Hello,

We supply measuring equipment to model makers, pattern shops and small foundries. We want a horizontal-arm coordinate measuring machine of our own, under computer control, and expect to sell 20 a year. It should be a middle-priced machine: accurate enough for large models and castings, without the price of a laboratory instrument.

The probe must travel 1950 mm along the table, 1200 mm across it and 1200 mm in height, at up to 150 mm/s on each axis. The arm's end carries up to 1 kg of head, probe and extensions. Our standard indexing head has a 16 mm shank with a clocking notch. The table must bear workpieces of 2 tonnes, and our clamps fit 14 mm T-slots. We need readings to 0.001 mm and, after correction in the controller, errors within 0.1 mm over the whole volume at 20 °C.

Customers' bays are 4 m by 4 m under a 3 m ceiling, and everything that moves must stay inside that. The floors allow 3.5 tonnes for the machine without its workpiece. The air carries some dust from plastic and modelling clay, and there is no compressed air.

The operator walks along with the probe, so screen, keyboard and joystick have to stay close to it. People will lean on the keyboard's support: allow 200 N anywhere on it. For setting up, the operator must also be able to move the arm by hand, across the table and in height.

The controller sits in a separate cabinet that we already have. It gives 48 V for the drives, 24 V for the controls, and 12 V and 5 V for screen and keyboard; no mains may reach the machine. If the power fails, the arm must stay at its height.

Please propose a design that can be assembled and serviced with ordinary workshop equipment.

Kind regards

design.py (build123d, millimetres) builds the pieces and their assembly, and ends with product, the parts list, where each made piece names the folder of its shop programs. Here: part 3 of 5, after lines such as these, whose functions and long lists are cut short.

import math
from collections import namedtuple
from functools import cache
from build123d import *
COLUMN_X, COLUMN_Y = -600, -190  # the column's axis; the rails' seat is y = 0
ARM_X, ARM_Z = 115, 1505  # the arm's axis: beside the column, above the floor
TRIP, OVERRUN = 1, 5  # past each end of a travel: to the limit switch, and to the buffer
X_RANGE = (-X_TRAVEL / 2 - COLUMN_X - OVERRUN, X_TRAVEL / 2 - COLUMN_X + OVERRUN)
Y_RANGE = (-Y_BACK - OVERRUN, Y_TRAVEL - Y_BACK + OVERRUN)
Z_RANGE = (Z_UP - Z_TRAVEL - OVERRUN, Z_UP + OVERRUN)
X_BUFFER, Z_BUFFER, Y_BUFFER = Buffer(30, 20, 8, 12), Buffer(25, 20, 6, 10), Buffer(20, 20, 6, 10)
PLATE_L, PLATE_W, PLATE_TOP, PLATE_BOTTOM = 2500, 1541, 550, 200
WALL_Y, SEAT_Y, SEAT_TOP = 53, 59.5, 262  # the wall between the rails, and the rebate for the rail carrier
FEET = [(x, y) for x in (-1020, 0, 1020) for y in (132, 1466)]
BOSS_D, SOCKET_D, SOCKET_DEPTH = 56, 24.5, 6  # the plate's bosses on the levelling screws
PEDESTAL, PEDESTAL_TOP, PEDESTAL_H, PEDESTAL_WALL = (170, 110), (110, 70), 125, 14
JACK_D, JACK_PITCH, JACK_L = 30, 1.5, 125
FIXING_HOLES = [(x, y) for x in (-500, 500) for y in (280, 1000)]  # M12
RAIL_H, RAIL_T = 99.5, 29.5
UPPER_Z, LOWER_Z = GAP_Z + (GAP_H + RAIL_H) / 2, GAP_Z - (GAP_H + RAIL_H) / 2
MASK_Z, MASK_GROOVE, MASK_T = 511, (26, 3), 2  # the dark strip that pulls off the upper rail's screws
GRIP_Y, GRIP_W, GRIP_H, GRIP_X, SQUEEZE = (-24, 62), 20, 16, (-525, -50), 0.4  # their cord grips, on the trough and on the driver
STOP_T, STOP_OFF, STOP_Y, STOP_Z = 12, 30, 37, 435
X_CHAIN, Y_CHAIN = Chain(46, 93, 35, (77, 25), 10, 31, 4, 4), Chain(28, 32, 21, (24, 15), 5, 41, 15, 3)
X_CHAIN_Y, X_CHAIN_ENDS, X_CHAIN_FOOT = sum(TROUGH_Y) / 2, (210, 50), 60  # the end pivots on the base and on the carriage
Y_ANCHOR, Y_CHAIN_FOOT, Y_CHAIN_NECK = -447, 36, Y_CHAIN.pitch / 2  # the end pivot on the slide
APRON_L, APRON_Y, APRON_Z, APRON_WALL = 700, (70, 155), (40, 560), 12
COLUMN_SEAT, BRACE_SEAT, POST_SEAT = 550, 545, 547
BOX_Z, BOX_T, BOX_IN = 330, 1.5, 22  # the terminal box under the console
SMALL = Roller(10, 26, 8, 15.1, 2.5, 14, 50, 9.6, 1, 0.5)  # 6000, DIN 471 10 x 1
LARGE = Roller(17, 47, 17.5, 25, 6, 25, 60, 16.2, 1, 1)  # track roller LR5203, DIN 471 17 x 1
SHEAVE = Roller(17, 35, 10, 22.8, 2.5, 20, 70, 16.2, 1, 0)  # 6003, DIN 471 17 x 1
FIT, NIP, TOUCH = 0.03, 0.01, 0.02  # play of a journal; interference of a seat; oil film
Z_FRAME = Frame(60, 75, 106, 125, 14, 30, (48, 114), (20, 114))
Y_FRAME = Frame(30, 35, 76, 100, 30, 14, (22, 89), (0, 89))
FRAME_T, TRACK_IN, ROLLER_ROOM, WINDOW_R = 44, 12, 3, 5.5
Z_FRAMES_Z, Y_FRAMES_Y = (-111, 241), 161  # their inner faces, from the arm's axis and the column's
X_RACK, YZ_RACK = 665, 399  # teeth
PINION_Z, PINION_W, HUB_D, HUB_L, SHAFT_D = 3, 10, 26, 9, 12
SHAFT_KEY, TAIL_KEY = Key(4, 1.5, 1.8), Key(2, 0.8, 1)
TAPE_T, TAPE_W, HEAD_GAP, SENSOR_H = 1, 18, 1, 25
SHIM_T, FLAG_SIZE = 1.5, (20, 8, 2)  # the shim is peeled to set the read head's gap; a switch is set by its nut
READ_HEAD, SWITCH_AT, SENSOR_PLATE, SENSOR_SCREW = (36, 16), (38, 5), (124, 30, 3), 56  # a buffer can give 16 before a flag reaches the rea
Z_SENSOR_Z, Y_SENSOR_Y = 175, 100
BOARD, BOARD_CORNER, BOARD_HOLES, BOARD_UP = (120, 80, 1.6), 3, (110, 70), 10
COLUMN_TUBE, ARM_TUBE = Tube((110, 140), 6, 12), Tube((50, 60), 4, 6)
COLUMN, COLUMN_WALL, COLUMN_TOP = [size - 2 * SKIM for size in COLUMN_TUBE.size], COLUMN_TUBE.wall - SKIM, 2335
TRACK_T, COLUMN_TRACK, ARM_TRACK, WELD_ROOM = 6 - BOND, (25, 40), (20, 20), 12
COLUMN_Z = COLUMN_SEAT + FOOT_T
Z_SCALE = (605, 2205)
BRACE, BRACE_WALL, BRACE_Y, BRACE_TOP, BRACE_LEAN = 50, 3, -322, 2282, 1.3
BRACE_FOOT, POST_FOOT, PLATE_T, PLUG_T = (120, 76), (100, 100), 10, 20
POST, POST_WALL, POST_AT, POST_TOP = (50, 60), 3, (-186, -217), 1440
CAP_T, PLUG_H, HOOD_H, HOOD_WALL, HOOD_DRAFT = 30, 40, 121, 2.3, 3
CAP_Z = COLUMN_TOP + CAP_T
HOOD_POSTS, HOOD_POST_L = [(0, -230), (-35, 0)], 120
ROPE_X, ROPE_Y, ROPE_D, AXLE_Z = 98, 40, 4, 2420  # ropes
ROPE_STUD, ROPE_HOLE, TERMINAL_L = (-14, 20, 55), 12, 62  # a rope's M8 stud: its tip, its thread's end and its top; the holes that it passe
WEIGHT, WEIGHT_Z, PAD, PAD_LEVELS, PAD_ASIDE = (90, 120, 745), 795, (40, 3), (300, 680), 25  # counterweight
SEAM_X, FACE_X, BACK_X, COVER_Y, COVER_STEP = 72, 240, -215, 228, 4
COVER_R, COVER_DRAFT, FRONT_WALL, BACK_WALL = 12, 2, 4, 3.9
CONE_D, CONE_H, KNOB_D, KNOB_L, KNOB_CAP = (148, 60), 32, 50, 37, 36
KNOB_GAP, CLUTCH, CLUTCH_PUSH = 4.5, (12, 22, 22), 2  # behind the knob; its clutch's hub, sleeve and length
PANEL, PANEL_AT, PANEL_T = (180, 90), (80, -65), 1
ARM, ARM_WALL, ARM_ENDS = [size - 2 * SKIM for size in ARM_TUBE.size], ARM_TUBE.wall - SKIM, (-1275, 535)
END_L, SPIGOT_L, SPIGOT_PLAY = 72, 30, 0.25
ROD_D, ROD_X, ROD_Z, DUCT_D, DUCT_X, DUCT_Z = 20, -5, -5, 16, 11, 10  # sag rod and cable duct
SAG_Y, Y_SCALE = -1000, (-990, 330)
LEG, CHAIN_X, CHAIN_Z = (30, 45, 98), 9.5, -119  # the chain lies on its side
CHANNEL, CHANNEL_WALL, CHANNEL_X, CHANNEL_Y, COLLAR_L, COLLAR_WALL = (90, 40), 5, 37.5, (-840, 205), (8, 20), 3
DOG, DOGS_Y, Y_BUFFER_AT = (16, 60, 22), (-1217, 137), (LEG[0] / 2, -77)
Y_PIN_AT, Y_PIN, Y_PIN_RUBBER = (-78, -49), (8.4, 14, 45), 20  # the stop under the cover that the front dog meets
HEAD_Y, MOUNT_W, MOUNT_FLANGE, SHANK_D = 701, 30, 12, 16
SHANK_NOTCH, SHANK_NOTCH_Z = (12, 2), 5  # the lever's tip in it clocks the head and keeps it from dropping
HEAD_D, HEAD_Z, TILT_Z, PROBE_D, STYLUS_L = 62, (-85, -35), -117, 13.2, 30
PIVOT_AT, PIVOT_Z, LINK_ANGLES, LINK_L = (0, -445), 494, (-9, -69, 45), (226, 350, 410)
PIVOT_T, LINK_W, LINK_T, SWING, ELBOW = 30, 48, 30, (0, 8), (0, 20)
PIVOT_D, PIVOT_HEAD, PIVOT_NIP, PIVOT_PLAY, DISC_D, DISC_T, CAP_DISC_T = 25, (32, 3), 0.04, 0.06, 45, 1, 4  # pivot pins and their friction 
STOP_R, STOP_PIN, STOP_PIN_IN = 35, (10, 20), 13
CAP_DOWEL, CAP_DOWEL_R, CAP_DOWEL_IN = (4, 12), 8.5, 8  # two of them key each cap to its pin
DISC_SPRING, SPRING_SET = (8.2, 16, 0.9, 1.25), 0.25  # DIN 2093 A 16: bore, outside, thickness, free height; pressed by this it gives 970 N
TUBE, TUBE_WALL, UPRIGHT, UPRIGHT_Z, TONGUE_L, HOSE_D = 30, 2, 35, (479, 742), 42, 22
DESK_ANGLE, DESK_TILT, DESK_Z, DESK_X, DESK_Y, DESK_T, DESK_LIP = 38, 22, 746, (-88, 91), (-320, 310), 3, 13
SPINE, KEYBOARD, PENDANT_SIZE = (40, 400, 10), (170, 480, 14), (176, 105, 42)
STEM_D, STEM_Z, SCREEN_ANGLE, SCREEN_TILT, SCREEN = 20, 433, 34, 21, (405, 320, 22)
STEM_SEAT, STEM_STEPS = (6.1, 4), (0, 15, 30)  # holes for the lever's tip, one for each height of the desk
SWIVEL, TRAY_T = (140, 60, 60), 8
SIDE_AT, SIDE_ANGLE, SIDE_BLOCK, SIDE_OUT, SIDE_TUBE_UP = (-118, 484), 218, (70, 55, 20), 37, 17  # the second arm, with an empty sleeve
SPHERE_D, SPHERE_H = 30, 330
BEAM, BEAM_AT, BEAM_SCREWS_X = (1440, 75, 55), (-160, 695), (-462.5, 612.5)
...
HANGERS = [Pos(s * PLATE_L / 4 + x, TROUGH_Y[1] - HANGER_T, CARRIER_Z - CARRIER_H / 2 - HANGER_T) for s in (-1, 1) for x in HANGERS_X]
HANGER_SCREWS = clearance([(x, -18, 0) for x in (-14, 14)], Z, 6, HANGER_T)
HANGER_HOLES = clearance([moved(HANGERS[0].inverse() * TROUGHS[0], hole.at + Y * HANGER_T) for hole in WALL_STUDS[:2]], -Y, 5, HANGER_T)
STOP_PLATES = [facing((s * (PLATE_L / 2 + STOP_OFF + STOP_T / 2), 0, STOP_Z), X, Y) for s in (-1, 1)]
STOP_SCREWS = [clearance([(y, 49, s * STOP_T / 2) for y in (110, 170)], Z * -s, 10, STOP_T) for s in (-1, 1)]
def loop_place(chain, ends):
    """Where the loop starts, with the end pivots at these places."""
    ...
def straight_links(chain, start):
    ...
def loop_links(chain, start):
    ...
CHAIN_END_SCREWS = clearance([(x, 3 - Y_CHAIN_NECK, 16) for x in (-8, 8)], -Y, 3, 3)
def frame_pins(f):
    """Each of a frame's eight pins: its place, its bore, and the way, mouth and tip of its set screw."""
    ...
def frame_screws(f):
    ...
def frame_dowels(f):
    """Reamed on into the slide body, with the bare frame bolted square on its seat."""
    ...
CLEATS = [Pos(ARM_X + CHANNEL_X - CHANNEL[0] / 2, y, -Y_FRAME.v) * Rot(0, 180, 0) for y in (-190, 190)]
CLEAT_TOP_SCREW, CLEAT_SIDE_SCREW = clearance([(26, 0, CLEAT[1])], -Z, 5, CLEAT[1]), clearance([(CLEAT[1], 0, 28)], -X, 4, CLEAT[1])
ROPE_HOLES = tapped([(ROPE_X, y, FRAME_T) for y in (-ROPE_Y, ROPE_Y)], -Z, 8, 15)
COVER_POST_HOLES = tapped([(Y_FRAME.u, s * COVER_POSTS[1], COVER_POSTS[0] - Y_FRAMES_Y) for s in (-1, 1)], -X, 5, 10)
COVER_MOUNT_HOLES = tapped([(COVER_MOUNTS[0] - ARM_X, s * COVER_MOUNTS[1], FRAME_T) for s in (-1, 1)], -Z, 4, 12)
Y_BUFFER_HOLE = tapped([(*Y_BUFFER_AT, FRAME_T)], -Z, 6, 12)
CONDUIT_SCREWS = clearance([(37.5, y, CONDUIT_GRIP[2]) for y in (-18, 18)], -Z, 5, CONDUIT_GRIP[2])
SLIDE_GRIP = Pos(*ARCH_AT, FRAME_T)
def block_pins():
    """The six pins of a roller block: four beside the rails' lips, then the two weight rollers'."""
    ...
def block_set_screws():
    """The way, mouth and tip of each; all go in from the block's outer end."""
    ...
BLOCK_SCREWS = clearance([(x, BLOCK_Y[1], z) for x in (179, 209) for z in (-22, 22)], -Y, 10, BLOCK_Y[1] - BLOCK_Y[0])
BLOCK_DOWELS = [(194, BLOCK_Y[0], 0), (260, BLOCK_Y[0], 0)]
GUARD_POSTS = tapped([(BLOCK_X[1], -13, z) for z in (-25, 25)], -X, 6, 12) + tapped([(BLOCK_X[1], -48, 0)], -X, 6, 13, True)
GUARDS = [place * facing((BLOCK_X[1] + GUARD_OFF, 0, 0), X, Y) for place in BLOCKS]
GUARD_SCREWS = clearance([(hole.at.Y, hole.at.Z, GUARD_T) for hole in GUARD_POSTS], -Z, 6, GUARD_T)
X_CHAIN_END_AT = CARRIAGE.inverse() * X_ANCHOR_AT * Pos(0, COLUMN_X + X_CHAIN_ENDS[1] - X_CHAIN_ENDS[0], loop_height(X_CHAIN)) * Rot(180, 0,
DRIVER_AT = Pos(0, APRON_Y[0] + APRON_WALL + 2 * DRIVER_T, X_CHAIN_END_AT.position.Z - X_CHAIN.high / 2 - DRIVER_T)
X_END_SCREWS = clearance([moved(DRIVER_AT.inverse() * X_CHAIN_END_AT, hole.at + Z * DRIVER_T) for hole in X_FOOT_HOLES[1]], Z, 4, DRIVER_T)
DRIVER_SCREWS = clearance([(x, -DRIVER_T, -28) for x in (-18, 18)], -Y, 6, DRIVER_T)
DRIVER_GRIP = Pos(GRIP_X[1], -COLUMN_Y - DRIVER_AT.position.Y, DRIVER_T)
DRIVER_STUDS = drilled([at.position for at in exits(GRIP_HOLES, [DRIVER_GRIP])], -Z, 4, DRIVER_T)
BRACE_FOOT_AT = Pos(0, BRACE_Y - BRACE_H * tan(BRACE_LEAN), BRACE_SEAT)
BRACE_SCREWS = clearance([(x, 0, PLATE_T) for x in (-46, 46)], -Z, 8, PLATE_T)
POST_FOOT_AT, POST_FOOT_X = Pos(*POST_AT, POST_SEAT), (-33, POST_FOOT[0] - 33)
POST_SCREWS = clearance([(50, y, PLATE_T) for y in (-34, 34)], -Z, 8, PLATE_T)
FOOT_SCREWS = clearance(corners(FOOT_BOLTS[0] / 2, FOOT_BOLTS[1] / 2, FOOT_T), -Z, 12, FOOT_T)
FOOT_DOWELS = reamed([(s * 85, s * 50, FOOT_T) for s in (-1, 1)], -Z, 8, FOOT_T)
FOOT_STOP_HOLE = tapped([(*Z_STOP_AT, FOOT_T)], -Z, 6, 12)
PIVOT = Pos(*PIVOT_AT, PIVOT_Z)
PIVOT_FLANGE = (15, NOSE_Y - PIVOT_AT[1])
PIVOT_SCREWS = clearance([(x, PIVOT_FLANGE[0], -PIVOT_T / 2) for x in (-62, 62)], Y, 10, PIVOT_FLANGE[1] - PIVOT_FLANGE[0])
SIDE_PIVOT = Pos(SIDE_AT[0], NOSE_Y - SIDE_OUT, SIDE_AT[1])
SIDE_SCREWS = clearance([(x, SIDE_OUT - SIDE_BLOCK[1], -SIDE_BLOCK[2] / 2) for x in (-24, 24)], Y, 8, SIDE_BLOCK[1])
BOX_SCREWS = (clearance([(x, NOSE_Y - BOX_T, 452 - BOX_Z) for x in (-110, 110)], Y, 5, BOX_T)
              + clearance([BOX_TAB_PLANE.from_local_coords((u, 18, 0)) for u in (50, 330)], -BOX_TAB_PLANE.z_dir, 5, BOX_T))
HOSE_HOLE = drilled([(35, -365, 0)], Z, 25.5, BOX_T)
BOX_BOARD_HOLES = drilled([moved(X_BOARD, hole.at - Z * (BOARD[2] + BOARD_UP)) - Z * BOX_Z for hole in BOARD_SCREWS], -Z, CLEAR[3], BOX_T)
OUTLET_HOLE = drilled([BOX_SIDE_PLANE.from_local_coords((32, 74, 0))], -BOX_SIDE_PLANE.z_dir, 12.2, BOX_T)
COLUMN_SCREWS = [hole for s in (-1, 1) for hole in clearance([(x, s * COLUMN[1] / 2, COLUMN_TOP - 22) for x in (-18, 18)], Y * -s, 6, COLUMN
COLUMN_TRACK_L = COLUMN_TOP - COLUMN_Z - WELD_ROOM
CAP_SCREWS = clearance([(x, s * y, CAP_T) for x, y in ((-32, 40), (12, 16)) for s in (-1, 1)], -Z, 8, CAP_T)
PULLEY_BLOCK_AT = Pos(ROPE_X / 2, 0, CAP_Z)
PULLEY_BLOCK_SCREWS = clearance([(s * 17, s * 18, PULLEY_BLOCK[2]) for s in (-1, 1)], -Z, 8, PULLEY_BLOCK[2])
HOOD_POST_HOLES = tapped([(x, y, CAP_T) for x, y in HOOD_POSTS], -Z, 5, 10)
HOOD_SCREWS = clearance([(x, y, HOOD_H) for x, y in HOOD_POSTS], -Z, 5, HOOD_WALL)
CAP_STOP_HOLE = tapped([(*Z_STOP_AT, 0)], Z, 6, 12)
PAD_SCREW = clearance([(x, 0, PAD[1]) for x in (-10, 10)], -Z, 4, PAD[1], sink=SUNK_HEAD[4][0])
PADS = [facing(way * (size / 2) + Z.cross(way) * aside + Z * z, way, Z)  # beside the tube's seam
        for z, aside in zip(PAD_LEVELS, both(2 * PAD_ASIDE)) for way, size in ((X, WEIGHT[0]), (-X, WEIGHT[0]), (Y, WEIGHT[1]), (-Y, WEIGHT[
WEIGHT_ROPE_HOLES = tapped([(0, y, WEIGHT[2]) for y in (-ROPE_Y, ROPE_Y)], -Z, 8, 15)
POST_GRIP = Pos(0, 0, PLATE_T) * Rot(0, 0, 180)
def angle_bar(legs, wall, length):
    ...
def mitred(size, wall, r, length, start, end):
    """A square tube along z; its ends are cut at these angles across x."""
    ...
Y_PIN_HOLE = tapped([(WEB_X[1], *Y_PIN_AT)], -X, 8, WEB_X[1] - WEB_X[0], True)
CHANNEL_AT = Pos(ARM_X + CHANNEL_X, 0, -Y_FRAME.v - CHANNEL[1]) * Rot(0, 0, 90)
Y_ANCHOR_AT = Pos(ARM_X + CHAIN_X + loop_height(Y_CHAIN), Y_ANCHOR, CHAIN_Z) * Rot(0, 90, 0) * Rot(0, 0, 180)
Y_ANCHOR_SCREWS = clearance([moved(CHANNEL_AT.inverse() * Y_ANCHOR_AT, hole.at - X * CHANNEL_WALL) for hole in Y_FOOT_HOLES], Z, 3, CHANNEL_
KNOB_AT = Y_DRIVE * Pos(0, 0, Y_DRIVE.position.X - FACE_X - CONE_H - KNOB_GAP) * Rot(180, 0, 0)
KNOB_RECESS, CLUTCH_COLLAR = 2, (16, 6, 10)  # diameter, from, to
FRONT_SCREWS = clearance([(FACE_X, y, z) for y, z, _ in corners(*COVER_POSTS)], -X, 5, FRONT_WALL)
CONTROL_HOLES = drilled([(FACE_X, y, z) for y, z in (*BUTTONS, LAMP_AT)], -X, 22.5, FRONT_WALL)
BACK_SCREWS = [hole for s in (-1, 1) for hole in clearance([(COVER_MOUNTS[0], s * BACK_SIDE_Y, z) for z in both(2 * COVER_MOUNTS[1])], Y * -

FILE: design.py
# Arm

ARM_L = ARM_ENDS[1] - ARM_ENDS[0]
TAIL, NOSE = Pos(0, ARM_ENDS[0], 0), Pos(0, ARM_ENDS[1], 0) * Rot(180, 0, 0)
SPIGOT = [size - 2 * ARM_WALL - SPIGOT_PLAY for size in ARM]
ARM_END_SCREWS = [hole for y in (ARM_ENDS[0] + SPIGOT_L / 2, ARM_ENDS[1] - SPIGOT_L / 2) for s in (-1, 1) for hole in clearance([(0, y, s * ARM[1] / 2)], Z * -s, 4, ARM_WALL)]
SAG_SCREW = clearance([(ROD_X, SAG_Y, ARM[1] / 2)], -Z, 5, ARM_WALL)  # it pulls the rod up, and so bends the arm up against its droop
DOGS = [Pos(0, y, -ARM[1] / 2) for y in DOGS_Y]
DOG_SCREWS = clearance([(0, y, -DOG[2]) for y in (-18, 18)], Z, 3, DOG[2], sink=SUNK_HEAD[3][0])
ARM_HOLES = ARM_END_SCREWS + SAG_SCREW + under(DOG_SCREWS, DOGS, ARM_WALL, True) + under(rack_screws(YZ_RACK), [ARM_AXIS.inverse() * Y_RACK_AT], ARM_WALL, True)
ROD_SEAT, ROD_PLAY, DUCT_Y, LEG_Y = 15, 1, -43, (2 - END_L, 2 - END_L + LEG[1])
ROD_ENDS = (ARM_ENDS[0] + SPIGOT_L - ROD_SEAT + 0.5, ARM_ENDS[1] - SPIGOT_L + ROD_SEAT - 0.5)
ROD_HOLES = tapped([(0, SAG_Y, ROD_D / 2)], -Z, 5, ROD_D, True)
LEG_SCREWS = clearance([(x, 10 - END_L, Y_FRAME.b) for x in (7, 23)], -Z, 5, 2 * Y_FRAME.b, (10, 10))
EARTH_HOLE = tapped([(Y_FRAME.a, -17, DUCT_Z)], -X, 5, 12, True)
CHAIN_END_AT = TAIL * Pos(CHAIN_X, LEG_Y[1] + Y_CHAIN_NECK, CHAIN_Z) * Rot(0, 90, 0)
LEG_HOLES = (drilled([(DUCT_X, DUCT_Y, -Y_FRAME.b)], -Z, DUCT_D, -CHAIN_Z - Y_FRAME.b + 6, False) + drilled([(CHAIN_X, LEG_Y[1], CHAIN_Z)], -Y, 12, LEG_Y[1] - DUCT_Y, False)
             + under(LEG_SCREWS, [Location()], 12) + under(CHAIN_END_SCREWS, [TAIL.inverse() * CHAIN_END_AT], 6))
MOUNT_AT = Pos(0, ARM_ENDS[1] + END_L, 0)
SHANK_Y = HEAD_Y - ARM_ENDS[1] - END_L
MOUNT_SCREWS = clearance([(x, MOUNT_FLANGE, z) for x, z, _ in corners(25, 27)], -Y, 5, MOUNT_FLANGE)
MOUNT_END = 22
SHANK_SCREW = tapped([(0, SHANK_Y + MOUNT_END, SHANK_NOTCH_Z)], -Y, 6, MOUNT_END - SHANK_D / 2 + 1, True)
SHANK_BORE = reamed([(0, SHANK_Y, -Y_FRAME.b)], Z, SHANK_D, 2 * Y_FRAME.b)
NOSE_HOLES = under(MOUNT_SCREWS, [NOSE.inverse() * MOUNT_AT], 10)
PROBE_Z, PROBE_L = TILT_Z - 32, 19


def make_arm_tube():
    with BuildPart() as part:
        guide_tube(ARM_TUBE, -ARM_ENDS[1], -ARM_ENDS[0], Plane.XZ)
        drill(ARM_HOLES)
    return part.part


def make_arm_track():
    return angle_bar(ARM_TRACK, TRACK_T, ARM_L)


def make_sag_rod():
    with BuildPart() as rod:
        round_bar(ROD_D, *ROD_ENDS, facing((0, 0, 0), Y))
        drill(ROD_HOLES)
    return rod.part


def end_bores(up):
    """The rod's seat, in which its end can tilt, and the cable's duct. up is -1 for the nose block, which lies turned over."""
    return drilled([(ROD_X, SPIGOT_L, up * (ROD_Z - ROD_PLAY / 2))], -Y, ROD_D + ROD_PLAY, ROD_SEAT, False) + drilled([(DUCT_X, SPIGOT_L, up * DUCT_Z)], -Y, DUCT_D, SPIGOT_L - DUCT_Y + 5, False)


def end_holes(up):
    return drilled([(DUCT_X, DUCT_Y, -Y_FRAME.b)], Z, DUCT_D - 1, Y_FRAME.b + up * DUCT_Z, False) + under(ARM_END_SCREWS[:2], [TAIL.inverse()], 8, gap=SPIGOT_PLAY / 2)


def arm_end(up, holes):
    with BuildPart() as end:
        prism(oblong(both(2 * Y_FRAME.a), both(2 * Y_FRAME.b), 3, Plane.XZ), Y * -END_L)
        prism(oblong(both(SPIGOT[0]), both(SPIGOT[1]), 3, Plane.XZ), Y * SPIGOT_L)
        seam_relief(SPIGOT[0], 0, SPIGOT_L, facing((0, 0, 0), Y, X))
        drill(end_bores(up))
        drill(end_holes(up) + holes)
    return end.part


def make_tail_block():
    return arm_end(1, LEG_SCREWS + EARTH_HOLE)


def make_nose_block():
    return arm_end(-1, NOSE_HOLES)


def make_tail_leg():
    with BuildPart() as leg:
        block((0, LEG[0]), LEG_Y, (-Y_FRAME.b - LEG[2], -Y_FRAME.b))
        drill(LEG_HOLES[:1])
        drill(LEG_HOLES[1:])
    return leg.part


def make_stop_dog():
    with BuildPart() as dog:
        block(both(DOG[0]), both(DOG[1]), (-DOG[2], 0))
        drill(DOG_SCREWS)
    return dog.part


def make_head_mount():
    half = [(Y_FRAME.a, 0), (Y_FRAME.a, MOUNT_FLANGE), (MOUNT_W / 2, MOUNT_FLANGE, 5.5), (MOUNT_W / 2, SHANK_Y + MOUNT_END, 10)]
    with BuildPart() as mount:
        prism(outline(half + [(-p[0], *p[1:]) for p in half[::-1]], 0, Plane.XY.offset(-Y_FRAME.b)), Z * 2 * Y_FRAME.b)
        drill(SHANK_BORE + MOUNT_SCREWS)
        drill(SHANK_SCREW)
    return mount.part


def make_head_body():
    r, (low, top) = HEAD_D / 2, HEAD_Z
    with BuildPart() as body:
        spun([(0, low + 20), (15.05, low + 20), (15.05, low), (r - 3, low), (r, low + 3), (r, top - 8), (r - 6, top), ((SHANK_D - FIT) / 2, top), ((SHANK_D - FIT) / 2, 24), (SHANK_D / 2 - 1, 25), (0, 25)])
        round_bar(16, r - 10, r + 8, facing((0, 0, top - 24), -X))
        block(both(SHANK_D), (SHANK_D / 2 - SHANK_NOTCH[1], SHANK_D), [SHANK_NOTCH_Z + z for z in both(SHANK_NOTCH[0])], Mode.SUBTRACT)
    return body.part


def make_head_swivel():
    low = HEAD_Z[0]
    with BuildPart() as swivel:
        with Locations((0, 0, TILT_Z)):
            Sphere(HEAD_D / 2 - 1)
        spun([(0, low + 19.9), (15, low + 19.9), (15, low - 0.1), (26, low - 0.1), (24, low - 8), (18, low - 12), (0, low - 12)])
        block(both(25), both(HEAD_D), (TILT_Z - HEAD_D, TILT_Z + 27), Mode.SUBTRACT)
        round_bar(10.1, -20, 20, facing((0, 0, TILT_Z), X), Mode.SUBTRACT)
    return swivel.part


def make_head_knuckle():
    with BuildPart() as knuckle:
        round_bar(50, -12.4, 12.4, facing((0, 0, TILT_Z), X))
        round_bar(10, -19.9, 19.9, facing((0, 0, TILT_Z), X))
        round_bar(20, PROBE_Z, TILT_Z)
        round_bar(8, PROBE_Z, PROBE_Z + 8, mode=Mode.SUBTRACT)
    return knuckle.part


def make_probe_body():
    with BuildPart() as body:
        spun([(0, 5), (4, 5), (4, 0), (PROBE_D / 2, 0), (PROBE_D / 2, -PROBE_L), (0, -PROBE_L)])
    return body.part


def make_probe_module():
    with BuildPart() as module:
        spun([(0, 0), (PROBE_D / 2, 0), (PROBE_D / 2, 6 - PROBE_L), (3, -PROBE_L), (1, -PROBE_L), (1, 5 - PROBE_L), (0, 5 - PROBE_L)])
    return module.part


def make_stylus_stem():
    with BuildPart() as stem:
        spun([(0, 3), (1, 3), (1, 0), (3, 0), (3, -10), (2, -14), (2, 10 - STYLUS_L), (1.2, 5 - STYLUS_L), (1.2, 2 - STYLUS_L), (0, 2 - STYLUS_L)])
    return stem.part


def make_stylus_ball():
    with BuildPart() as ball:
        Sphere(3)
        round_bar(2.4, 2, 4, mode=Mode.SUBTRACT)
    return ball.part


# Operator station

LINK_AT = PIVOT * Rot(0, 0, LINK_ANGLES[0]) * Pos(0, 0, DISC_T)
ELBOW_AT = PIVOT * Pos(polar(LINK_L[0], LINK_ANGLES[0])) * Rot(0, 0, LINK_ANGLES[1])
UPRIGHT_XY = Vector(PIVOT_AT) + polar(LINK_L[0], LINK_ANGLES[0]) + polar(LINK_L[1], LINK_ANGLES[1]) + polar(UPRIGHT / 2, LINK_ANGLES[2] - 90)
UPRIGHT_AT = Pos(UPRIGHT_XY) * Rot(0, 0, LINK_ANGLES[2])
STEM_XY = UPRIGHT_XY + polar(LINK_L[2], LINK_ANGLES[2])
FOREARM_MITRE = LINK_ANGLES[2] - LINK_ANGLES[1] - 90
STOP_ANGLES = (LINK_ANGLES[0] + sum(SWING) / 2, 180 + LINK_ANGLES[0] - LINK_ANGLES[1] - sum(ELBOW) / 2)  # of the stop pins in bracket and tongue
SWING_PIN_HOLE, ELBOW_PIN_HOLE = [reamed([polar(STOP_R, angle)], -Z, STOP_PIN[0], STOP_PIN_IN, False) for angle in STOP_ANGLES]
PIVOT_HOLE = reamed([(0, 0, -PIVOT_T)], Z, PIVOT_D, PIVOT_T)
PIVOT_TOP = LINK_T + 2 * DISC_T - 0.5  # short of the cap, which presses the link between its discs
PIVOT_PROFILE = [((PIVOT_D - PIVOT_PLAY) / 2 - LEAD_IN, PIVOT_TOP), ((PIVOT_D - PIVOT_PLAY) / 2, PIVOT_TOP - LEAD_IN), ((PIVOT_D - PIVOT_PLAY) / 2, -1), ((PIVOT_D + PIVOT_NIP) / 2, -2),
                 ((PIVOT_D + PIVOT_NIP) / 2, -PIVOT_T), (PIVOT_HEAD[0] / 2, -PIVOT_T), (PIVOT_HEAD[0] / 2, -PIVOT_T - PIVOT_HEAD[1])]
PIVOT_THREAD = tapped([(0, 0, PIVOT_TOP)], -Z, 8, 15)
PIVOT_KEYS = reamed([(x, 0, PIVOT_TOP) for x in both(2 * CAP_DOWEL_R)], -Z, CAP_DOWEL[0], CAP_DOWEL_IN, False)
CAP_KEYS = drilled([(x, 0, CAP_DISC_T) for x in both(2 * CAP_DOWEL_R)], -Z, CAP_DOWEL[0] + 0.1, CAP_DISC_T)
LINK_HOLES = reamed([(x, 0, 0) for x in (0, LINK_L[0])], Z, PIVOT_D, LINK_T)
LINK_SLOT = (STOP_PIN[0] + 0.4, STOP_PIN[1] - STOP_PIN_IN)

LINK_ARCS = [(0, both(SWING[1] - SWING[0])), (LINK_L[0], [180 + angle for angle in both(ELBOW[1] - ELBOW[0])])]
SLEEVE_H = 45
SLEEVE_SCREW = tapped([(UPRIGHT / 2, 0, SLEEVE_H - 13)], -X, 6, (UPRIGHT - STEM_D) / 2 + 1, True)
SLEEVE_HOLES = drilled([(0, 0, SLEEVE_H)], -Z, STEM_D + 0.5, SLEEVE_H) + SLEEVE_SCREW
SLEEVE_Z, STEM_SEAT_WAY = UPRIGHT_Z[0] - 10, polar(1, LINK_ANGLES[2] - DESK_ANGLE)
STEM_HOLES = drilled([STEM_SEAT_WAY * (STEM_D / 2) + Z * (SLEEVE_Z + SLEEVE_SCREW[0].at.Z - STEM_Z - step) for step in STEM_STEPS], -STEM_SEAT_WAY, *STEM_SEAT, False)
SIDE_PIN_HOLE = reamed([(0, 0, 0)], -Z, STEM_D, SIDE_BLOCK[2])
LEAD_HOLE = drilled([(0, UPRIGHT / 2, 550 - UPRIGHT_Z[0])], -Y, 20, TUBE_WALL)
SWIVEL_AT = Pos(UPRIGHT_XY + Z * (UPRIGHT_Z[1] + PLATE_T)) * Rot(0, 0, SCREEN_ANGLE)
SWIVEL_SCREW = clearance([(0, 0, SWIVEL[2])], -Z, 8, SWIVEL[2], (14, 20))
TRAY_AT = SWIVEL_AT * Pos(0, 0, SWIVEL[2])
TRAY_SCREWS = clearance([(x, 0, TRAY_T) for x in (-32, 70)], -Z, 6, TRAY_T, sink=SUNK_HEAD[6][0])
SWIVEL_HOLES = SWIVEL_SCREW + under(TRAY_SCREWS, [Pos(0, 0, SWIVEL[2])], 15)
UPRIGHT_CAP_HOLE = tapped([(0, 0, PLATE_T)], -Z, 8, PLATE_T, True)
STAND_SCREWS = clearance([(-84, y, 0) for y in (-22, 22)], Z, 5, TRAY_T)
SCREEN_AT = Pos(37, 0, 396) * Rot(0, -SCREEN_TILT, 0)
STEM_AT, STEM_TOP = Pos(STEM_XY + Z * STEM_Z) * Rot(0, 0, DESK_ANGLE), Pos(0, 0, DESK_Z - STEM_Z) * Rot(0, DESK_TILT, 0)
DESK_AT = STEM_AT * STEM_TOP * Pos(0, 0, SPINE[2])
KEYBOARD_AT = Pos(DESK_X[1] + DESK_T - KEYBOARD[0] / 2, DESK_Y[0] + 15 + KEYBOARD[1] / 2, DESK_T)
PENDANT_AT = Pos(sum(DESK_X) / 2, DESK_Y[1] - 15 - PENDANT_SIZE[1] / 2, DESK_T)
PENDANT_SCREWS = clearance([moved(PENDANT_AT, (x, 0, -DESK_T)) for x in (-70, 70)], Z, 4, DESK_T)
PENDANT_HOLES = under(PENDANT_SCREWS, [PENDANT_AT.inverse()], 10.5)


def make_pivot_bracket():
    half = [(46, -LINK_W / 2, 12), (46, PIVOT_FLANGE[0], 7.5), (75, PIVOT_FLANGE[0]), (75, PIVOT_FLANGE[1])]
    with BuildPart() as bracket:
        prism(outline(half + [(-p[0], *p[1:]) for p in half[::-1]]), Z * -PIVOT_T)
        drill(PIVOT_SCREWS + PIVOT_HOLE + SWING_PIN_HOLE)
    return bracket.part


@cache
def make_pivot_pin():
    with BuildPart() as pin:
        spun([(0, PIVOT_PROFILE[-1][1]), *PIVOT_PROFILE[::-1], (0, PIVOT_TOP)])
        drill(PIVOT_THREAD + PIVOT_KEYS)
    return pin.part


def make_swing_link():
    inside = math.degrees((LINK_SLOT[0] - STOP_PIN[0]) / 2 / STOP_R)
    with BuildPart() as link:
        with BuildSketch():
            with Locations((LINK_L[0] / 2, 0)):
                SlotCenterToCenter(LINK_L[0], LINK_W)
        extrude(amount=LINK_T)
        with BuildSketch():
            for x, (start, end) in LINK_ARCS:
                with BuildLine(mode=Mode.PRIVATE):
                    arc = CenterArc((x, 0), STOP_R, start + inside, end - start - 2 * inside)
                SlotArc(arc, LINK_SLOT[0])
        extrude(amount=LINK_SLOT[1], mode=Mode.SUBTRACT)
        drill(LINK_HOLES)
    return link.part


def make_friction_disc():
    return ring(PIVOT_D + 0.3, DISC_D, DISC_T)


@cache
def make_pivot_cap():
    with BuildPart() as cap:
        add(ring(8.5, DISC_D, CAP_DISC_T))
        drill(CAP_KEYS)
    return cap.part


def make_tongue():
    """It lies under the link, and rises at its end to the forearm."""
    step = LINK_W / 2 + 4
    with BuildPart() as tongue:
        prism(outline([(-44, -46, 10), (14, -23, 10), (step - 5, -TUBE / 2, 11), (TONGUE_L, -TUBE / 2), (TONGUE_L, TUBE / 2), (step - 5, TUBE / 2, 11), (14, 23, 10), (-19, 23, 20)]), Z * -PIVOT_T)
        block((step, TONGUE_L), both(TUBE), (0, TUBE / 2))
        drill(PIVOT_HOLE + ELBOW_PIN_HOLE)
    return tongue.part


def make_forearm():
    return mitred(TUBE, TUBE_WALL, 2 * TUBE_WALL, LINK_L[1] - TONGUE_L, 0, FOREARM_MITRE)


def make_desk_arm():
    return mitred(TUBE, TUBE_WALL, 2 * TUBE_WALL, LINK_L[2] - UPRIGHT, 0, 0)


def make_upright():
    with BuildPart() as upright:
        tube((UPRIGHT, UPRIGHT), TUBE_WALL, TUBE_WALL, 0, UPRIGHT_Z[1] - UPRIGHT_Z[0])
        drill(LEAD_HOLE)
    return upright.part


def make_upright_cap():
    with BuildPart() as cap:
        prism(oblong(both(UPRIGHT), both(UPRIGHT), TUBE_WALL), Z * PLATE_T)
        drill(UPRIGHT_CAP_HOLE)
    return cap.part


def make_hose_plug():
    """Holds the hose by its ribs in the foot of the upright."""
    with BuildPart() as plug:
        prism(oblong(both(UPRIGHT), both(UPRIGHT), TUBE_WALL), Z * -2)
        prism(oblong(both(UPRIGHT - 2 * TUBE_WALL - 0.3), both(UPRIGHT - 2 * TUBE_WALL - 0.3), 2), Z * 15)
        Hole((HOSE_D - SQUEEZE) / 2)
    return plug.part


def make_sleeve():
    with BuildPart() as sleeve:
        block(both(UPRIGHT), both(UPRIGHT), (0, SLEEVE_H))
        drill(SLEEVE_HOLES[:1])
        drill(SLEEVE_SCREW)
    return sleeve.part


def make_stem():
    with BuildPart() as stem:
        round_bar(STEM_D, 0, DESK_Z - STEM_Z + STEM_D)
        split(bisect_by=Plane(STEM_TOP), keep=Keep.BOTTOM)
        drill(STEM_HOLES)
    return stem.part


def make_side_block():
    width, depth, high = SIDE_BLOCK
    with BuildPart() as part:
        block(both(width), (SIDE_OUT - depth, SIDE_OUT), (-high, 0))
        drill(SIDE_SCREWS + SIDE_PIN_HOLE)
    return part.part


def make_side_pin():
    with BuildPart() as pin:
        round_bar(STEM_D, -SIDE_BLOCK[2], SLEEVE_H)
    return pin.part


def make_swivel_block():
    length, width, high = SWIVEL
    with BuildPart() as part:
        prism(oblong((-50, length - 50), both(width), 12), Z * high)
        drill(SWIVEL_HOLES)
    return part.part


def make_monitor_tray():
    with BuildPart() as tray:
        prism(outline([(-122, -55), (40, -125), (75, -95), (95, -30), (95, 30), (75, 95), (40, 125), (-122, 55)], 18), Z * TRAY_T)
        drill(TRAY_SCREWS + STAND_SCREWS)
    return tray.part


def make_monitor_stand():
    """The monitor's column, its tilt head and the back of its case."""
    width, high, thick = SCREEN
    with BuildPart() as stand:
        prism(oblong((-113, -53), both(80), 20, Plane.XY.offset(TRAY_T)), Z * 195)
        prism(oblong((-110, -56), both(72), 18, Plane.XY.offset(TRAY_T)), Z * 305)
        prism(outline([(-114, 260), (-60, 260), (-56, 325), (22, 327), (-10, 405), (-45, 405), (-114, 337)], 5, Plane.XZ.offset(-39)), Y * -78)
        tapered([oblong(both(width - less), both(high - less), 10, Plane(SCREEN_AT * Plane.YZ.offset(x).location)) for x, less in ((-thick, 8), (-thick - 26, 70))])
        drill(under(STAND_SCREWS, [Location()], 10))
    return stand.part


def make_monitor_frame():
    width, high, thick = SCREEN
    with BuildPart() as frame:
        prism(oblong(both(width), both(high), 8, Plane.YZ), X * -thick)
        chamfer(frame.edges().group_by(Axis.X)[-1], 3)
        block((-3, 0), both(width - 30), both(high - 36), Mode.SUBTRACT)
    return frame.part


def make_desk_spine():
    """Under the desk."""
    with BuildPart() as spine:
        block(both(SPINE[0]), both(SPINE[1]), (-SPINE[2], 0))
    return spine.part


def make_desk():
    with BuildPart() as desk:
        block(DESK_X, DESK_Y, (0, DESK_T))
        flange((DESK_X[1], DESK_Y[0]), (DESK_X[1], DESK_Y[1]), DESK_T, 90, DESK_LIP)
        drill(PENDANT_SCREWS)
    return desk.part


def make_keyboard():
    width, length, high = KEYBOARD
    with BuildPart() as keyboard:
        prism(oblong(both(width), both(length), 6), Z * high)
        chamfer(keyboard.edges().group_by(Axis.Z)[0], DESK_T)
        with BuildSketch(Plane.XY.offset(high)):
            for x, y, rows, keys in ((4, -80, 4, 15), (-58, -80, 1, 15), (-6, 104, 6, 3), (14, 184, 5, 4)):
                with Locations((x, y)):
                    with GridLocations(19, 19, rows, keys):
                        Rectangle(15, 17)
            with Locations((51.5, -80)):
                Rectangle(15, 283)
        extrude(amount=6)
    return keyboard.part


def make_pendant():
    width, depth, high = PENDANT_SIZE
    with BuildPart() as box:
        prism(oblong(both(width), both(depth), 10), Z * high)
        chamfer(box.edges().group_by(Axis.Z)[-1], 3)
        with Locations((25, -34, high)):
            with GridLocations(24, 0, 5, 1):
                Box(16, 12, 4)
        drill(PENDANT_HOLES)
    return box.part


def make_joystick():
    with BuildPart() as stick:
        spun([(0, 0), (19, 0), (17, 8), (7, 20), (7, 28), (13, 40), (14, 70), (10, 82), (0, 84)])
    return stick.part


def make_stop_button():
    with BuildPart() as button:
        spun([(0, 0), (12, 0), (12, 10), (20, 12), (20, 20), (12, 26), (0, 27)])
    return button.part


def make_hold_switch():
    with BuildPart() as switch:
        spun([(0, 0), (13, 0), (13, 4), (9, 4), (9, 14), (7, 16), (0, 16)])
    return switch.part


# What stands on the plate

def make_sphere_stand():
    with BuildPart() as stand:
        spun([(0, -16), (6, -16), (6, 0), (35, 0), (35, 10), (14, 16), (14, SPHERE_H - 40), (6, SPHERE_H - 25), (6, SPHERE_H - 12), (0, SPHERE_H - 12)])
    return stand.part


def make_sphere():
    with BuildPart() as ball:
        Sphere(SPHERE_D / 2)
        round_bar(12, -SPHERE_D, -12, mode=Mode.SUBTRACT)
    return ball.part


BEAM_HOLES = tapped([(x, 0, BEAM[2]) for x in BEAM_SCREWS_X], -Z, 10, 18)


def make_fixture_beam():
    with BuildPart() as beam:
        block(both(BEAM[0]), both(BEAM[1]), (0, BEAM[2]))
        drill(BEAM_HOLES)
        with BuildSketch(Plane.XZ):
            with Locations((0, BEAM[2] / 2)):
                with GridLocations(25, 25, 57, 2):
                    Circle(5)
        extrude(amount=40, both=True, mode=Mode.SUBTRACT)
    return beam.part


def make_fixture_rail():
    with BuildPart() as part:
        block(both(60), both(860), (0, 55))
        for x in (-30, 22):
            block((x, x + 8), both(860), (23, 32), Mode.SUBTRACT)
    return part.part


def make_workpiece():
    with BuildPart() as part:
        prism(outline([(0, 0), (680, 0), (680, 58), (350, 58), (350, 122), (0, 122)], 5, Plane.YZ.offset(-20)), X * 40)
    return part.part


# Every copy's place, by the body that carries it

def on(frame, places):
    return [frame * place for place in places]


def mouths(holes, places, out=0):
    """Where studs and spacers stand in these tapped holes."""
    return heads([hole._replace(counterbore=None) for hole in holes], places, out)


def tips(pins, frames, length):
    """Set screws of that length, with their tips on the pins."""
    return [frame * facing(pin[-1] - pin[-3] * length, -pin[-3]) for frame in frames for pin in pins]


def rollers(pins, size, up=0):
    return [pin * Pos(size.throw, 0, up) for pin in pins]


def flags(sensor, travel):
    """Their edges reach the two limit switches before the buffers are met."""
    return [sensor * Pos(end + s * (SWITCH_AT[0] + FLAG_SIZE[0] / 2 + TRIP - OVERRUN), s * SWITCH_AT[1], -SENSOR_H) for s, end in zip((-1, 1), travel)]


def tape(sensor, middle):
    return sensor * Pos(middle, 0, -SENSOR_H - TAPE_T)


def sensors(name, sensor):
    switches = [sensor * Pos(hole.at.X, hole.at.Y) for hole in SWITCH_HOLES]
    return {f"{name} read head": [sensor], f"{name} shim": [sensor], f"{name} read head screw": heads(HEAD_SCREWS, [sensor]),
            f"{name} limit switch": switches, f"{name} switch nut": [at * Pos(0, 0, SENSOR_PLATE[2]) for at in switches]}


def drive(name, at, bracket, screws):
    return {f"{name} motor bracket": [bracket], f"{name} bracket screw": screws, f"{name} motor": [at], f"{name} motor screw": heads(MOTOR_SCREWS, [at])}


def pinion(name, at):
    return {f"{name} gearbox output": [at], f"{name} pinion": [at], f"{name} pinion screw": [at * facing((SHAFT_D / 2 + SHAFT_KEY.out + 5, 0, HUB_MIDDLE), X)]}


def board(name, at):
    return {f"{name} board": [at], f"{name} board spacer": exits(BOARD_SCREWS, [at], BOARD_UP), f"{name} board screw": heads(BOARD_SCREWS, [at])}


def cord_grip(name, at, studs):
    return {f"{name} stud": studs, f"{name} grip": [at], f"{name} grip nut": heads(GRIP_HOLES, [at])}


def pivot(name, at):
    discs = [at, at * Pos(0, 0, DISC_T + LINK_T)]
    stack = at * OVER_PIVOT * Pos(0, 0, SPRING_SET - DISC_SPRING[3])
    return {f"{name} pin": [at], f"{name} friction disc": discs, f"{name} cap dowel": exits(PIVOT_KEYS, [at]), f"{name} cap": [discs[1] * Pos(0, 0, DISC_T)],
            f"{name} disc spring": [stack * Rot(180, 0, 0), stack]}


HERE = [Location()]
JACK_Z = PLATE_BOTTOM + SOCKET_DEPTH - JACK_L
X_MOTOR, Y_MOTOR, Z_MOTOR = CARRIAGE * X_DRIVE, SLIDE * Y_DRIVE, SLIDE * Z_DRIVE
ROLLER_BLOCKS, SLIDE_Z_FRAMES, SLIDE_Y_FRAMES = on(CARRIAGE, BLOCKS), on(SLIDE, Z_FRAMES), on(SLIDE, Y_FRAMES)
X_PINS = [frame * pin for frame in ROLLER_BLOCKS for pin in block_pins()]
SLIDE_PINS = [frame * pin[0] for f, frames in ((Z_FRAME, SLIDE_Z_FRAMES), (Y_FRAME, SLIDE_Y_FRAMES)) for frame in frames for pin in frame_pins(f)]
FOOT_AT, CAP_AT = CARRIAGE * Pos(0, 0, COLUMN_SEAT), CARRIAGE * Pos(0, 0, COLUMN_TOP)
HOOD_AT = CARRIAGE * Pos(0, 0, CAP_Z + HOOD_POST_L + HOOD_WALL - HOOD_H)
AXLE_AT = CARRIAGE * facing((ROPE_X / 2, 0, AXLE_Z), Y, X)
SHEAVES = [AXLE_AT * Rot(turn, 0, 0) * Pos(0, 0, SHEAVE.length / 2) for turn in (0, 180)]
WEIGHT_AT, HEAD_AT = CARRIAGE * Pos(0, 0, WEIGHT_Z), ARM_AXIS * Pos(0, HEAD_Y, 0)
BRAKE_AT, BOX_AT = Z_MOTOR * Pos(0, 0, motor_end(60)), CARRIAGE * Pos(0, 0, BOX_Z)
TOP_STOP_L = COLUMN_TOP - ARM_Z - Z_FRAMES_Z[1] - FRAME_T - Z_RANGE[1] - Z_BUFFER.high
BOTTOM_STOP_L = ARM_Z + Z_FRAMES_Z[0] - FRAME_T + Z_RANGE[0] - COLUMN_Z - Z_BUFFER.high
Y_STOP_L = -Y_FRAMES_Y - FRAME_T - ARM_ENDS[0] - LEG_Y[1] - Y_RANGE[1] - Y_BUFFER.high
COVER_POST_L, OVER_PIVOT = FACE_X - FRONT_WALL - ARM_X - Y_FRAME.u, Pos(0, 0, LINK_T + 2 * DISC_T + CAP_DISC_T + 2 * (DISC_SPRING[3] - SPRING_SET))
CONDUIT_GRIPS = [CARRIAGE * Pos(*POST_AT, POST_TOP) * POST_GRIP, SLIDE_Z_FRAMES[0] * SLIDE_GRIP]
CHAIN = straight_links(Y_CHAIN, ARM_AXIS * CHAIN_END_AT)
Y_CHAIN_START = CHAIN_END_AT.position.Y
Y_LOOP_AT = CHAIN[0] * Pos(0, loop_place(Y_CHAIN, (Y_CHAIN_START, Y_ANCHOR)) - Y_CHAIN_START, 0)
X_LOOP_AT = X_ANCHOR_AT * Pos(0, loop_place(X_CHAIN, (X_CHAIN_ENDS[0], COLUMN_X + X_CHAIN_ENDS[1])) - X_CHAIN_ENDS[0], 0)
X_HELD_AT = CARRIAGE * X_CHAIN_END_AT * Pos(0, -X_CHAIN.held * X_CHAIN.pitch, 0)
SOCKET_NAMES = ("Head socket", "X feedback socket", "Slide feedback socket", "Station socket", "X power socket", "Base socket")  # in the order of the lanes
WEIGHT_STUDS, SLIDE_STUDS = mouths(WEIGHT_ROPE_HOLES, [WEIGHT_AT]), mouths(ROPE_HOLES, SLIDE_Z_FRAMES[:1], TERMINAL_L)
KNOB = SLIDE * KNOB_AT
STATION_ELBOW, STATION_TRAY, STATION_DESK = CARRIAGE * ELBOW_AT, CARRIAGE * TRAY_AT, CARRIAGE * DESK_AT
SLEEVE_AT = CARRIAGE * UPRIGHT_AT * Pos(LINK_L[2], 0, SLEEVE_Z)
SIDE_ARM_AT = CARRIAGE * SIDE_PIVOT * Rot(0, 0, SIDE_ANGLE)
SPHERE_AT = Pos(*FIXING_HOLES[1], PLATE_TOP)

BODIES = {
    "base": {
        "Plate": HERE,
        "Pedestal": [Pos(x, y) for x, y in FEET],
        "Levelling screw": [Pos(x, y, JACK_Z) for x, y in FEET],
        "Levelling nut": [Pos(x, y, PEDESTAL_H) for x, y in FEET],
        "Upper rail": HERE,
        "Upper rail screw": heads(UPPER_RAIL_SCREWS, HERE),
        "Upper rail dowel": exits(UPPER_RAIL_DOWELS, HERE, 19),
        "Screw mask": [facing((0, MASK_GROOVE[1] - RAIL_T, MASK_Z), -Y, X)],
        "Rail carrier": HERE,
        "Lower rail": HERE,
        "Lower rail dowel": exits(LOWER_RAIL_DOWELS, HERE, SEAT_Y + 21.5),
        "Rail strip": HERE,
        "Lower rail screw": heads(STRIP_SCREWS, HERE),
        "X rack": [X_RACK_AT],
        "X rack screw": heads(rack_screws(X_RACK), [X_RACK_AT]),
        "X scale": [tape(CARRIAGE * X_SENSOR, -COLUMN_X)],
        "X limit flag": flags(CARRIAGE * X_SENSOR, X_RANGE),
        "Trough": TROUGHS,
        "Hanger stud": exits(WALL_STUDS, TROUGHS),
        "Hanger nut": heads(HANGER_HOLES, HANGERS),
        **cord_grip("Trough", TROUGHS[1] * TROUGH_GRIP, exits(TROUGH_STUDS, TROUGHS[1:])),
        "X chain anchor": [X_ANCHOR_AT],
        "X anchor screw": heads(X_ANCHOR_SCREWS, TROUGHS[1:]),
        "Trough hanger": HANGERS,
        "Hanger screw": heads(HANGER_SCREWS, HANGERS),
        **{name: [at] for name, at in zip(SOCKET_NAMES, heads(SOCKET_HOLES, TROUGHS[:1]))},
        "Socket nut": exits(SOCKET_HOLES, TROUGHS[:1], 4),
        "Stop plate": STOP_PLATES,
        "Stop spacer": [at for holes, place in zip(STOP_SCREWS, STOP_PLATES) for at in exits(holes, [place], STOP_OFF)],
        "Stop screw": [at for holes, place in zip(STOP_SCREWS, STOP_PLATES) for at in heads(holes, [place])],
        "X buffer": [facing((s * (PLATE_L / 2 + STOP_OFF), STOP_Y, STOP_Z), X * -s) for s in (-1, 1)],
        "Sphere stand": [SPHERE_AT],
        "Reference sphere": [SPHERE_AT * Pos(0, 0, SPHERE_H)],
        "Fixture beam": [Pos(*BEAM_AT, PLATE_TOP)],
        "Beam screw": mouths(BEAM_HOLES, [Pos(*BEAM_AT, PLATE_TOP)]),
        "Fixture rail": [Pos(-945, 850, PLATE_TOP)],
        "Workpiece": [Pos(-945, 430, PLATE_TOP + 55)],
    },
    "carriage": {
        "Carriage": [CARRIAGE],
        "Roller block": ROLLER_BLOCKS,
        "Block screw": heads(BLOCK_SCREWS, ROLLER_BLOCKS),
        "Block dowel": [frame * facing(Vector(p) - Y * 10, Y) for frame in ROLLER_BLOCKS for p in BLOCK_DOWELS],
        "X roller pin": X_PINS,
        "X roller": rollers(X_PINS, LARGE),
        "X roller clip": rollers(X_PINS, LARGE, LARGE.width + 0.05),
        "X pin screw": tips(block_set_screws(), ROLLER_BLOCKS, 12),
        "Guard spacer": mouths(GUARD_POSTS, ROLLER_BLOCKS),
        "End guard": on(CARRIAGE, GUARDS),
        "Guard wiper": on(CARRIAGE, GUARDS),
        "Guard screw": heads(GUARD_SCREWS, on(CARRIAGE, GUARDS)),
        "Rail wiper": [CARRIAGE * facing((s * (APRON_L - APRON_WALL) / 2, APRON_Y[1], UPPER_Z - 2), Y, Z) for s in (-1, 1)],
        **drive("X", X_MOTOR, CARRIAGE * X_BRACKET, heads(X_BRACKET_SCREWS, ROLLER_BLOCKS[:1])),
        "X sensor plate": [CARRIAGE * X_SENSOR],
        "X sensor screw": heads(X_SENSOR_SCREWS, [CARRIAGE * X_SENSOR]),
        **sensors("X", CARRIAGE * X_SENSOR),
        "Cable driver": [CARRIAGE * DRIVER_AT],
        "Driver screw": heads(DRIVER_SCREWS, [CARRIAGE * DRIVER_AT]),
        **cord_grip("Driver", CARRIAGE * DRIVER_AT * DRIVER_GRIP, exits(DRIVER_STUDS, [CARRIAGE * DRIVER_AT])),
        "X chain end": [CARRIAGE * X_CHAIN_END_AT],
        "X chain end screw": heads(X_END_SCREWS, [CARRIAGE * DRIVER_AT]),
        "X chain link": straight_links(X_CHAIN, X_HELD_AT),
        "Terminal box": [BOX_AT],
        **board("Carriage", CARRIAGE * X_BOARD),
        "Board nut": [at * Rot(180, 0, 0) for at in exits(BOX_BOARD_HOLES, [BOX_AT])],
        "Monitor outlet": heads(OUTLET_HOLE, [BOX_AT]),
        "Outlet nut": exits(OUTLET_HOLE, [BOX_AT], 3),
        "Box screw": heads(BOX_SCREWS, [BOX_AT]),
        "Hose fitting": heads(HOSE_HOLE, [BOX_AT]),
        "Hose nut": exits(HOSE_HOLE, [BOX_AT], 5),
        "Column foot": [FOOT_AT],
        "Column bolt": heads(FOOT_SCREWS, [FOOT_AT]),
        "Column dowel": exits(FOOT_DOWELS, [FOOT_AT], 11),
        "Column tube": [CARRIAGE],
        "Column track": [CARRIAGE * Pos(0, 0, COLUMN_TOP - COLUMN_TRACK_L / 2) * flip * Pos(-Z_FRAME.a, -Z_FRAME.b) for flip in FLIPS],
        "Z rack": [Z_RACK_AT],
        "Z rack screw": heads(rack_screws(YZ_RACK), [Z_RACK_AT]),
        "Z scale": [tape(SLIDE * Z_SENSOR, sum(Z_SCALE) / 2 - ARM_Z - Z_SENSOR_Z)],
        "Z limit flag": flags(SLIDE * Z_SENSOR, Z_RANGE),
        "Bottom stop": mouths(FOOT_STOP_HOLE, [FOOT_AT]),
        "Top stop": mouths(CAP_STOP_HOLE, [CAP_AT]),
        "Z buffer": mouths(FOOT_STOP_HOLE, [FOOT_AT], BOTTOM_STOP_L) + mouths(CAP_STOP_HOLE, [CAP_AT], TOP_STOP_L),
        "Column plug": [CAP_AT],
        "Plug screw": heads(COLUMN_SCREWS, [CARRIAGE]),
        "Cap plate": [CAP_AT],
        "Cap screw": heads(CAP_SCREWS, [CAP_AT]),
        "Pulley block": [CARRIAGE * PULLEY_BLOCK_AT],
        "Pulley block screw": heads(PULLEY_BLOCK_SCREWS, [CARRIAGE * PULLEY_BLOCK_AT]),
        "Axle": [AXLE_AT],
        "Axle screw": [CARRIAGE * Pos(ROPE_X / 2, 0, AXLE_Z + (SHEAVE.journal - FIT) / 2 + 12)],
        "Pulley inner ring": SHEAVES,
        "Pulley clip": [at * Pos(0, 0, SHEAVE.width + 0.05) for at in SHEAVES],
        "Hood spacer": mouths(HOOD_POST_HOLES, [CAP_AT]),
        "Hood": [HOOD_AT],
        "Hood washer": heads(HOOD_SCREWS, [HOOD_AT]),
        "Hood screw": heads(HOOD_SCREWS, [HOOD_AT], 1.5),
        "Brace foot": [CARRIAGE * BRACE_FOOT_AT],
        "Brace screw": heads(BRACE_SCREWS, [CARRIAGE * BRACE_FOOT_AT]),
        "Brace": [CARRIAGE * BRACE_FOOT_AT * Pos(0, 0, PLATE_T) * Rot(-BRACE_LEAN, 0, 0) * Rot(0, 0, 90)],
        "Brace plug": [CARRIAGE * Pos(0, BRACE_Y, BRACE_TOP - PLUG_T)],

        "Brace adjuster": [CAP_AT * Pos(0, BRACE_Y)],
        "Adjuster washer": [CAP_AT * Pos(0, BRACE_Y, CAP_T)],
        "Adjuster nut": [CAP_AT * Pos(0, BRACE_Y, CAP_T + 2.5)],
        "Post foot": [CARRIAGE * POST_FOOT_AT],
        "Post screw": heads(POST_SCREWS, [CARRIAGE * POST_FOOT_AT]),
        "Cable post": [CARRIAGE * POST_FOOT_AT],
        "Post head": [CARRIAGE * Pos(*POST_AT, POST_TOP)],
        "Post grip": CONDUIT_GRIPS[:1],
        "Post grip screw": heads(CONDUIT_SCREWS, CONDUIT_GRIPS[:1]),
        "Pivot bracket": [CARRIAGE * PIVOT],
        "Pivot screw": heads(PIVOT_SCREWS, [CARRIAGE * PIVOT]),
        "Swing stop pin": exits(SWING_PIN_HOLE, [CARRIAGE * PIVOT]),
        **pivot("Swing", CARRIAGE * PIVOT),
        "Swing lever": [CARRIAGE * PIVOT * OVER_PIVOT],
        "Side block": [CARRIAGE * SIDE_PIVOT],
        "Side block screw": heads(SIDE_SCREWS, [CARRIAGE * SIDE_PIVOT]),
        "Side pin": [CARRIAGE * SIDE_PIVOT],
        "Side sleeve": [SIDE_ARM_AT * Rot(0, 0, 90), SIDE_ARM_AT * Pos(LINK_L[2], 0, 0)],
        "Side arm": [SIDE_ARM_AT * facing((UPRIGHT / 2, 0, SIDE_TUBE_UP), X, Y)],
        "Side lever": [SIDE_ARM_AT * facing((0, STEM_D / 2 + 16, SLEEVE_SCREW[0].at.Z), Y, X)],
    },
    "X pinion": pinion("X", X_MOTOR),
    "X rotor": {"X rotor": [X_MOTOR]},
    "X loop": {"X chain link": loop_links(X_CHAIN, X_LOOP_AT)},
    "pulley 1": {"Pulley": SHEAVES[:1], "Pulley outer ring": SHEAVES[:1]},
    "pulley 2": {"Pulley": SHEAVES[1:], "Pulley outer ring": SHEAVES[1:]},
    "counterweight": {
        "Counterweight": [WEIGHT_AT],
        "Weight pad": on(WEIGHT_AT, PADS),
        "Pad screw": heads(PAD_SCREW, on(WEIGHT_AT, PADS)),
        "Weight terminal": WEIGHT_STUDS,
        "Rope nut": WEIGHT_STUDS,
    },
    "slide": {
        "Slide body": [SLIDE],
        "Z frame": SLIDE_Z_FRAMES,
        "Y frame": SLIDE_Y_FRAMES,
        "Frame screw": heads(frame_screws(Z_FRAME), SLIDE_Z_FRAMES) + heads(frame_screws(Y_FRAME), SLIDE_Y_FRAMES),
        "Frame dowel": exits(frame_dowels(Z_FRAME), SLIDE_Z_FRAMES, 13) + exits(frame_dowels(Y_FRAME), SLIDE_Y_FRAMES, 13),
        "Roller pin": SLIDE_PINS,
        "Roller": rollers(SLIDE_PINS, SMALL),
        "Roller clip": rollers(SLIDE_PINS, SMALL, SMALL.width + 0.05),
        "Pin screw": tips(frame_pins(Z_FRAME), SLIDE_Z_FRAMES, 10) + tips(frame_pins(Y_FRAME), SLIDE_Y_FRAMES, 10),
        "Z wiper": [at * Pos(0, 0, FRAME_T) for at in SLIDE_Z_FRAMES],
        "Y wiper": [at * Pos(0, 0, FRAME_T) for at in SLIDE_Y_FRAMES],
        "Slide terminal": mouths(ROPE_HOLES, SLIDE_Z_FRAMES[:1]),
        "Rope stud": SLIDE_STUDS,
        "Rope nut": SLIDE_STUDS,
        "Slide grip": CONDUIT_GRIPS[1:],
        "Slide grip screw": heads(CONDUIT_SCREWS, CONDUIT_GRIPS[1:]),
        **drive("Z", Z_MOTOR, SLIDE * Z_BRACKET, heads(BRACKET_SCREWS, [SLIDE * Z_BRACKET])),
        "Brake": [BRAKE_AT],
        "Brake screw": heads(BRAKE_SCREWS, [BRAKE_AT]),
        **drive("Y", Y_MOTOR, SLIDE * Y_BRACKET, heads(BRACKET_SCREWS, [SLIDE * Y_BRACKET])),
        "Z sensor plate": [SLIDE * Z_SENSOR],
        "Z sensor screw": heads(Z_SENSOR_SCREWS, [SLIDE * Z_SENSOR]),
        **sensors("Z", SLIDE * Z_SENSOR),
        "Y sensor bracket": [SLIDE * Y_SENSOR],
        "Y sensor screw": heads(Y_SENSOR_SCREWS, [SLIDE * Y_SENSOR]),
        **sensors("Y", SLIDE * Y_SENSOR),
        **board("Slide", SLIDE * Z_BOARD),
        "Outer stop": mouths(Y_BUFFER_HOLE, SLIDE_Y_FRAMES[:1]),
        "Inner stop": mouths(Y_PIN_HOLE, [SLIDE]),
        "Inner stop rubber": mouths(Y_PIN_HOLE, [SLIDE]),
        "Inner stop washer": mouths(Y_PIN_HOLE, [SLIDE], Y_PIN[2]),
        "Inner stop screw": mouths(Y_PIN_HOLE, [SLIDE], Y_PIN[2] + 1.6),
        "Y buffer": mouths(Y_BUFFER_HOLE, SLIDE_Y_FRAMES[:1], Y_STOP_L),
        "Chain channel": [SLIDE * CHANNEL_AT],
        "Channel collar": [SLIDE * CHANNEL_AT * Pos(CHANNEL_Y[0], 0, 0)],
        "Chain anchor": [SLIDE * Y_ANCHOR_AT],
        "Chain anchor screw": heads(Y_ANCHOR_SCREWS, [SLIDE * CHANNEL_AT]),
        "Cleat": on(SLIDE, CLEATS),
        "Cleat top screw": heads(CLEAT_TOP_SCREW, on(SLIDE, CLEATS)),
        "Cleat side screw": heads(CLEAT_SIDE_SCREW, on(SLIDE, CLEATS)),
        "Cover spacer": mouths(COVER_POST_HOLES, SLIDE_Y_FRAMES),
        "Front cover": [SLIDE],
        "Front cover screw": heads(FRONT_SCREWS, [SLIDE]),
        "Cover mount": mouths(COVER_MOUNT_HOLES, SLIDE_Y_FRAMES),
        "Back cover": [SLIDE],
        "Cover washer": heads(BACK_SCREWS, [SLIDE]),
        "Back cover screw": heads(BACK_SCREWS, [SLIDE], 1.5),
        "Button panel": [SLIDE * facing((FACE_X, *PANEL_AT), X, Y)],
        "Halt button": heads(CONTROL_HOLES[:1], [SLIDE], PANEL_T),
        "Release button": heads(CONTROL_HOLES[1:3], [SLIDE], PANEL_T),
        "Ready lamp": heads(CONTROL_HOLES[3:], [SLIDE]),
        "Button nut": exits(CONTROL_HOLES, [SLIDE], 4),
        "Knob felt": [KNOB * Pos(0, 0, -KNOB_GAP)],
    },
    "Z pinion": pinion("Z", Z_MOTOR),
    "Z rotor": {"Z rotor": [Z_MOTOR], "Brake disc": [BRAKE_AT]},
    "Y pinion": pinion("Y", Y_MOTOR),
    "Y rotor": {"Y rotor": [Y_MOTOR], "Clutch hub": [KNOB], "Knob screw": [KNOB * Pos(0, 0, CLUTCH[2])]},
    "knob": {"Knob": [KNOB], "Clutch sleeve": [KNOB], "Knob cap": [KNOB * Pos(0, 0, KNOB_L - KNOB_RECESS)]},
    "arm": {
        "Arm tube": [ARM_AXIS],
        "Arm track": [ARM_AXIS * Pos(0, sum(ARM_ENDS) / 2, 0) * Rot(90, 0, 0) * flip * Pos(-Y_FRAME.a, -Y_FRAME.b) for flip in FLIPS],
        "Y rack": [Y_RACK_AT],
        "Y rack screw": heads(rack_screws(YZ_RACK), [Y_RACK_AT]),
        "Y scale": [tape(SLIDE * Y_SENSOR, sum(Y_SCALE) / 2 - Y_SENSOR_Y)],
        "Y limit flag": flags(SLIDE * Y_SENSOR, (-Y_RANGE[1], -Y_RANGE[0])),
        "Stop dog": on(ARM_AXIS, DOGS),
        "Dog screw": heads(DOG_SCREWS, on(ARM_AXIS, DOGS)),
        "Sag rod": [ARM_AXIS * Pos(ROD_X, 0, ROD_Z)],
        "Sag screw": heads(SAG_SCREW, [ARM_AXIS]),
        "Tail block": [ARM_AXIS * TAIL],
        "Nose block": [ARM_AXIS * NOSE],
        "Arm end screw": heads(ARM_END_SCREWS, [ARM_AXIS]),
        "Earth screw": heads(EARTH_HOLE, [ARM_AXIS * TAIL]),
        "Tail leg": [ARM_AXIS * TAIL],
        "Leg screw": heads(LEG_SCREWS, [ARM_AXIS * TAIL]),
        "Chain end": [ARM_AXIS * CHAIN_END_AT],
        "Chain end screw": heads(CHAIN_END_SCREWS, [ARM_AXIS * CHAIN_END_AT]),
        "Yellow link": CHAIN[::2],
        "Black link": CHAIN[1::2],
        "Head mount": [ARM_AXIS * MOUNT_AT],
        "Mount screw": heads(MOUNT_SCREWS, [ARM_AXIS * MOUNT_AT]),
        "Shank lever": [ARM_AXIS * MOUNT_AT * facing((0, SHANK_Y + SHANK_D / 2 - SHANK_NOTCH[1] + 25, SHANK_NOTCH_Z), Y, -Z)],
        "Head body": [HEAD_AT],
    },
    "head swivel": {"Head swivel": [HEAD_AT]},
    "Y loop": {"Black link": loop_links(Y_CHAIN, Y_LOOP_AT)},
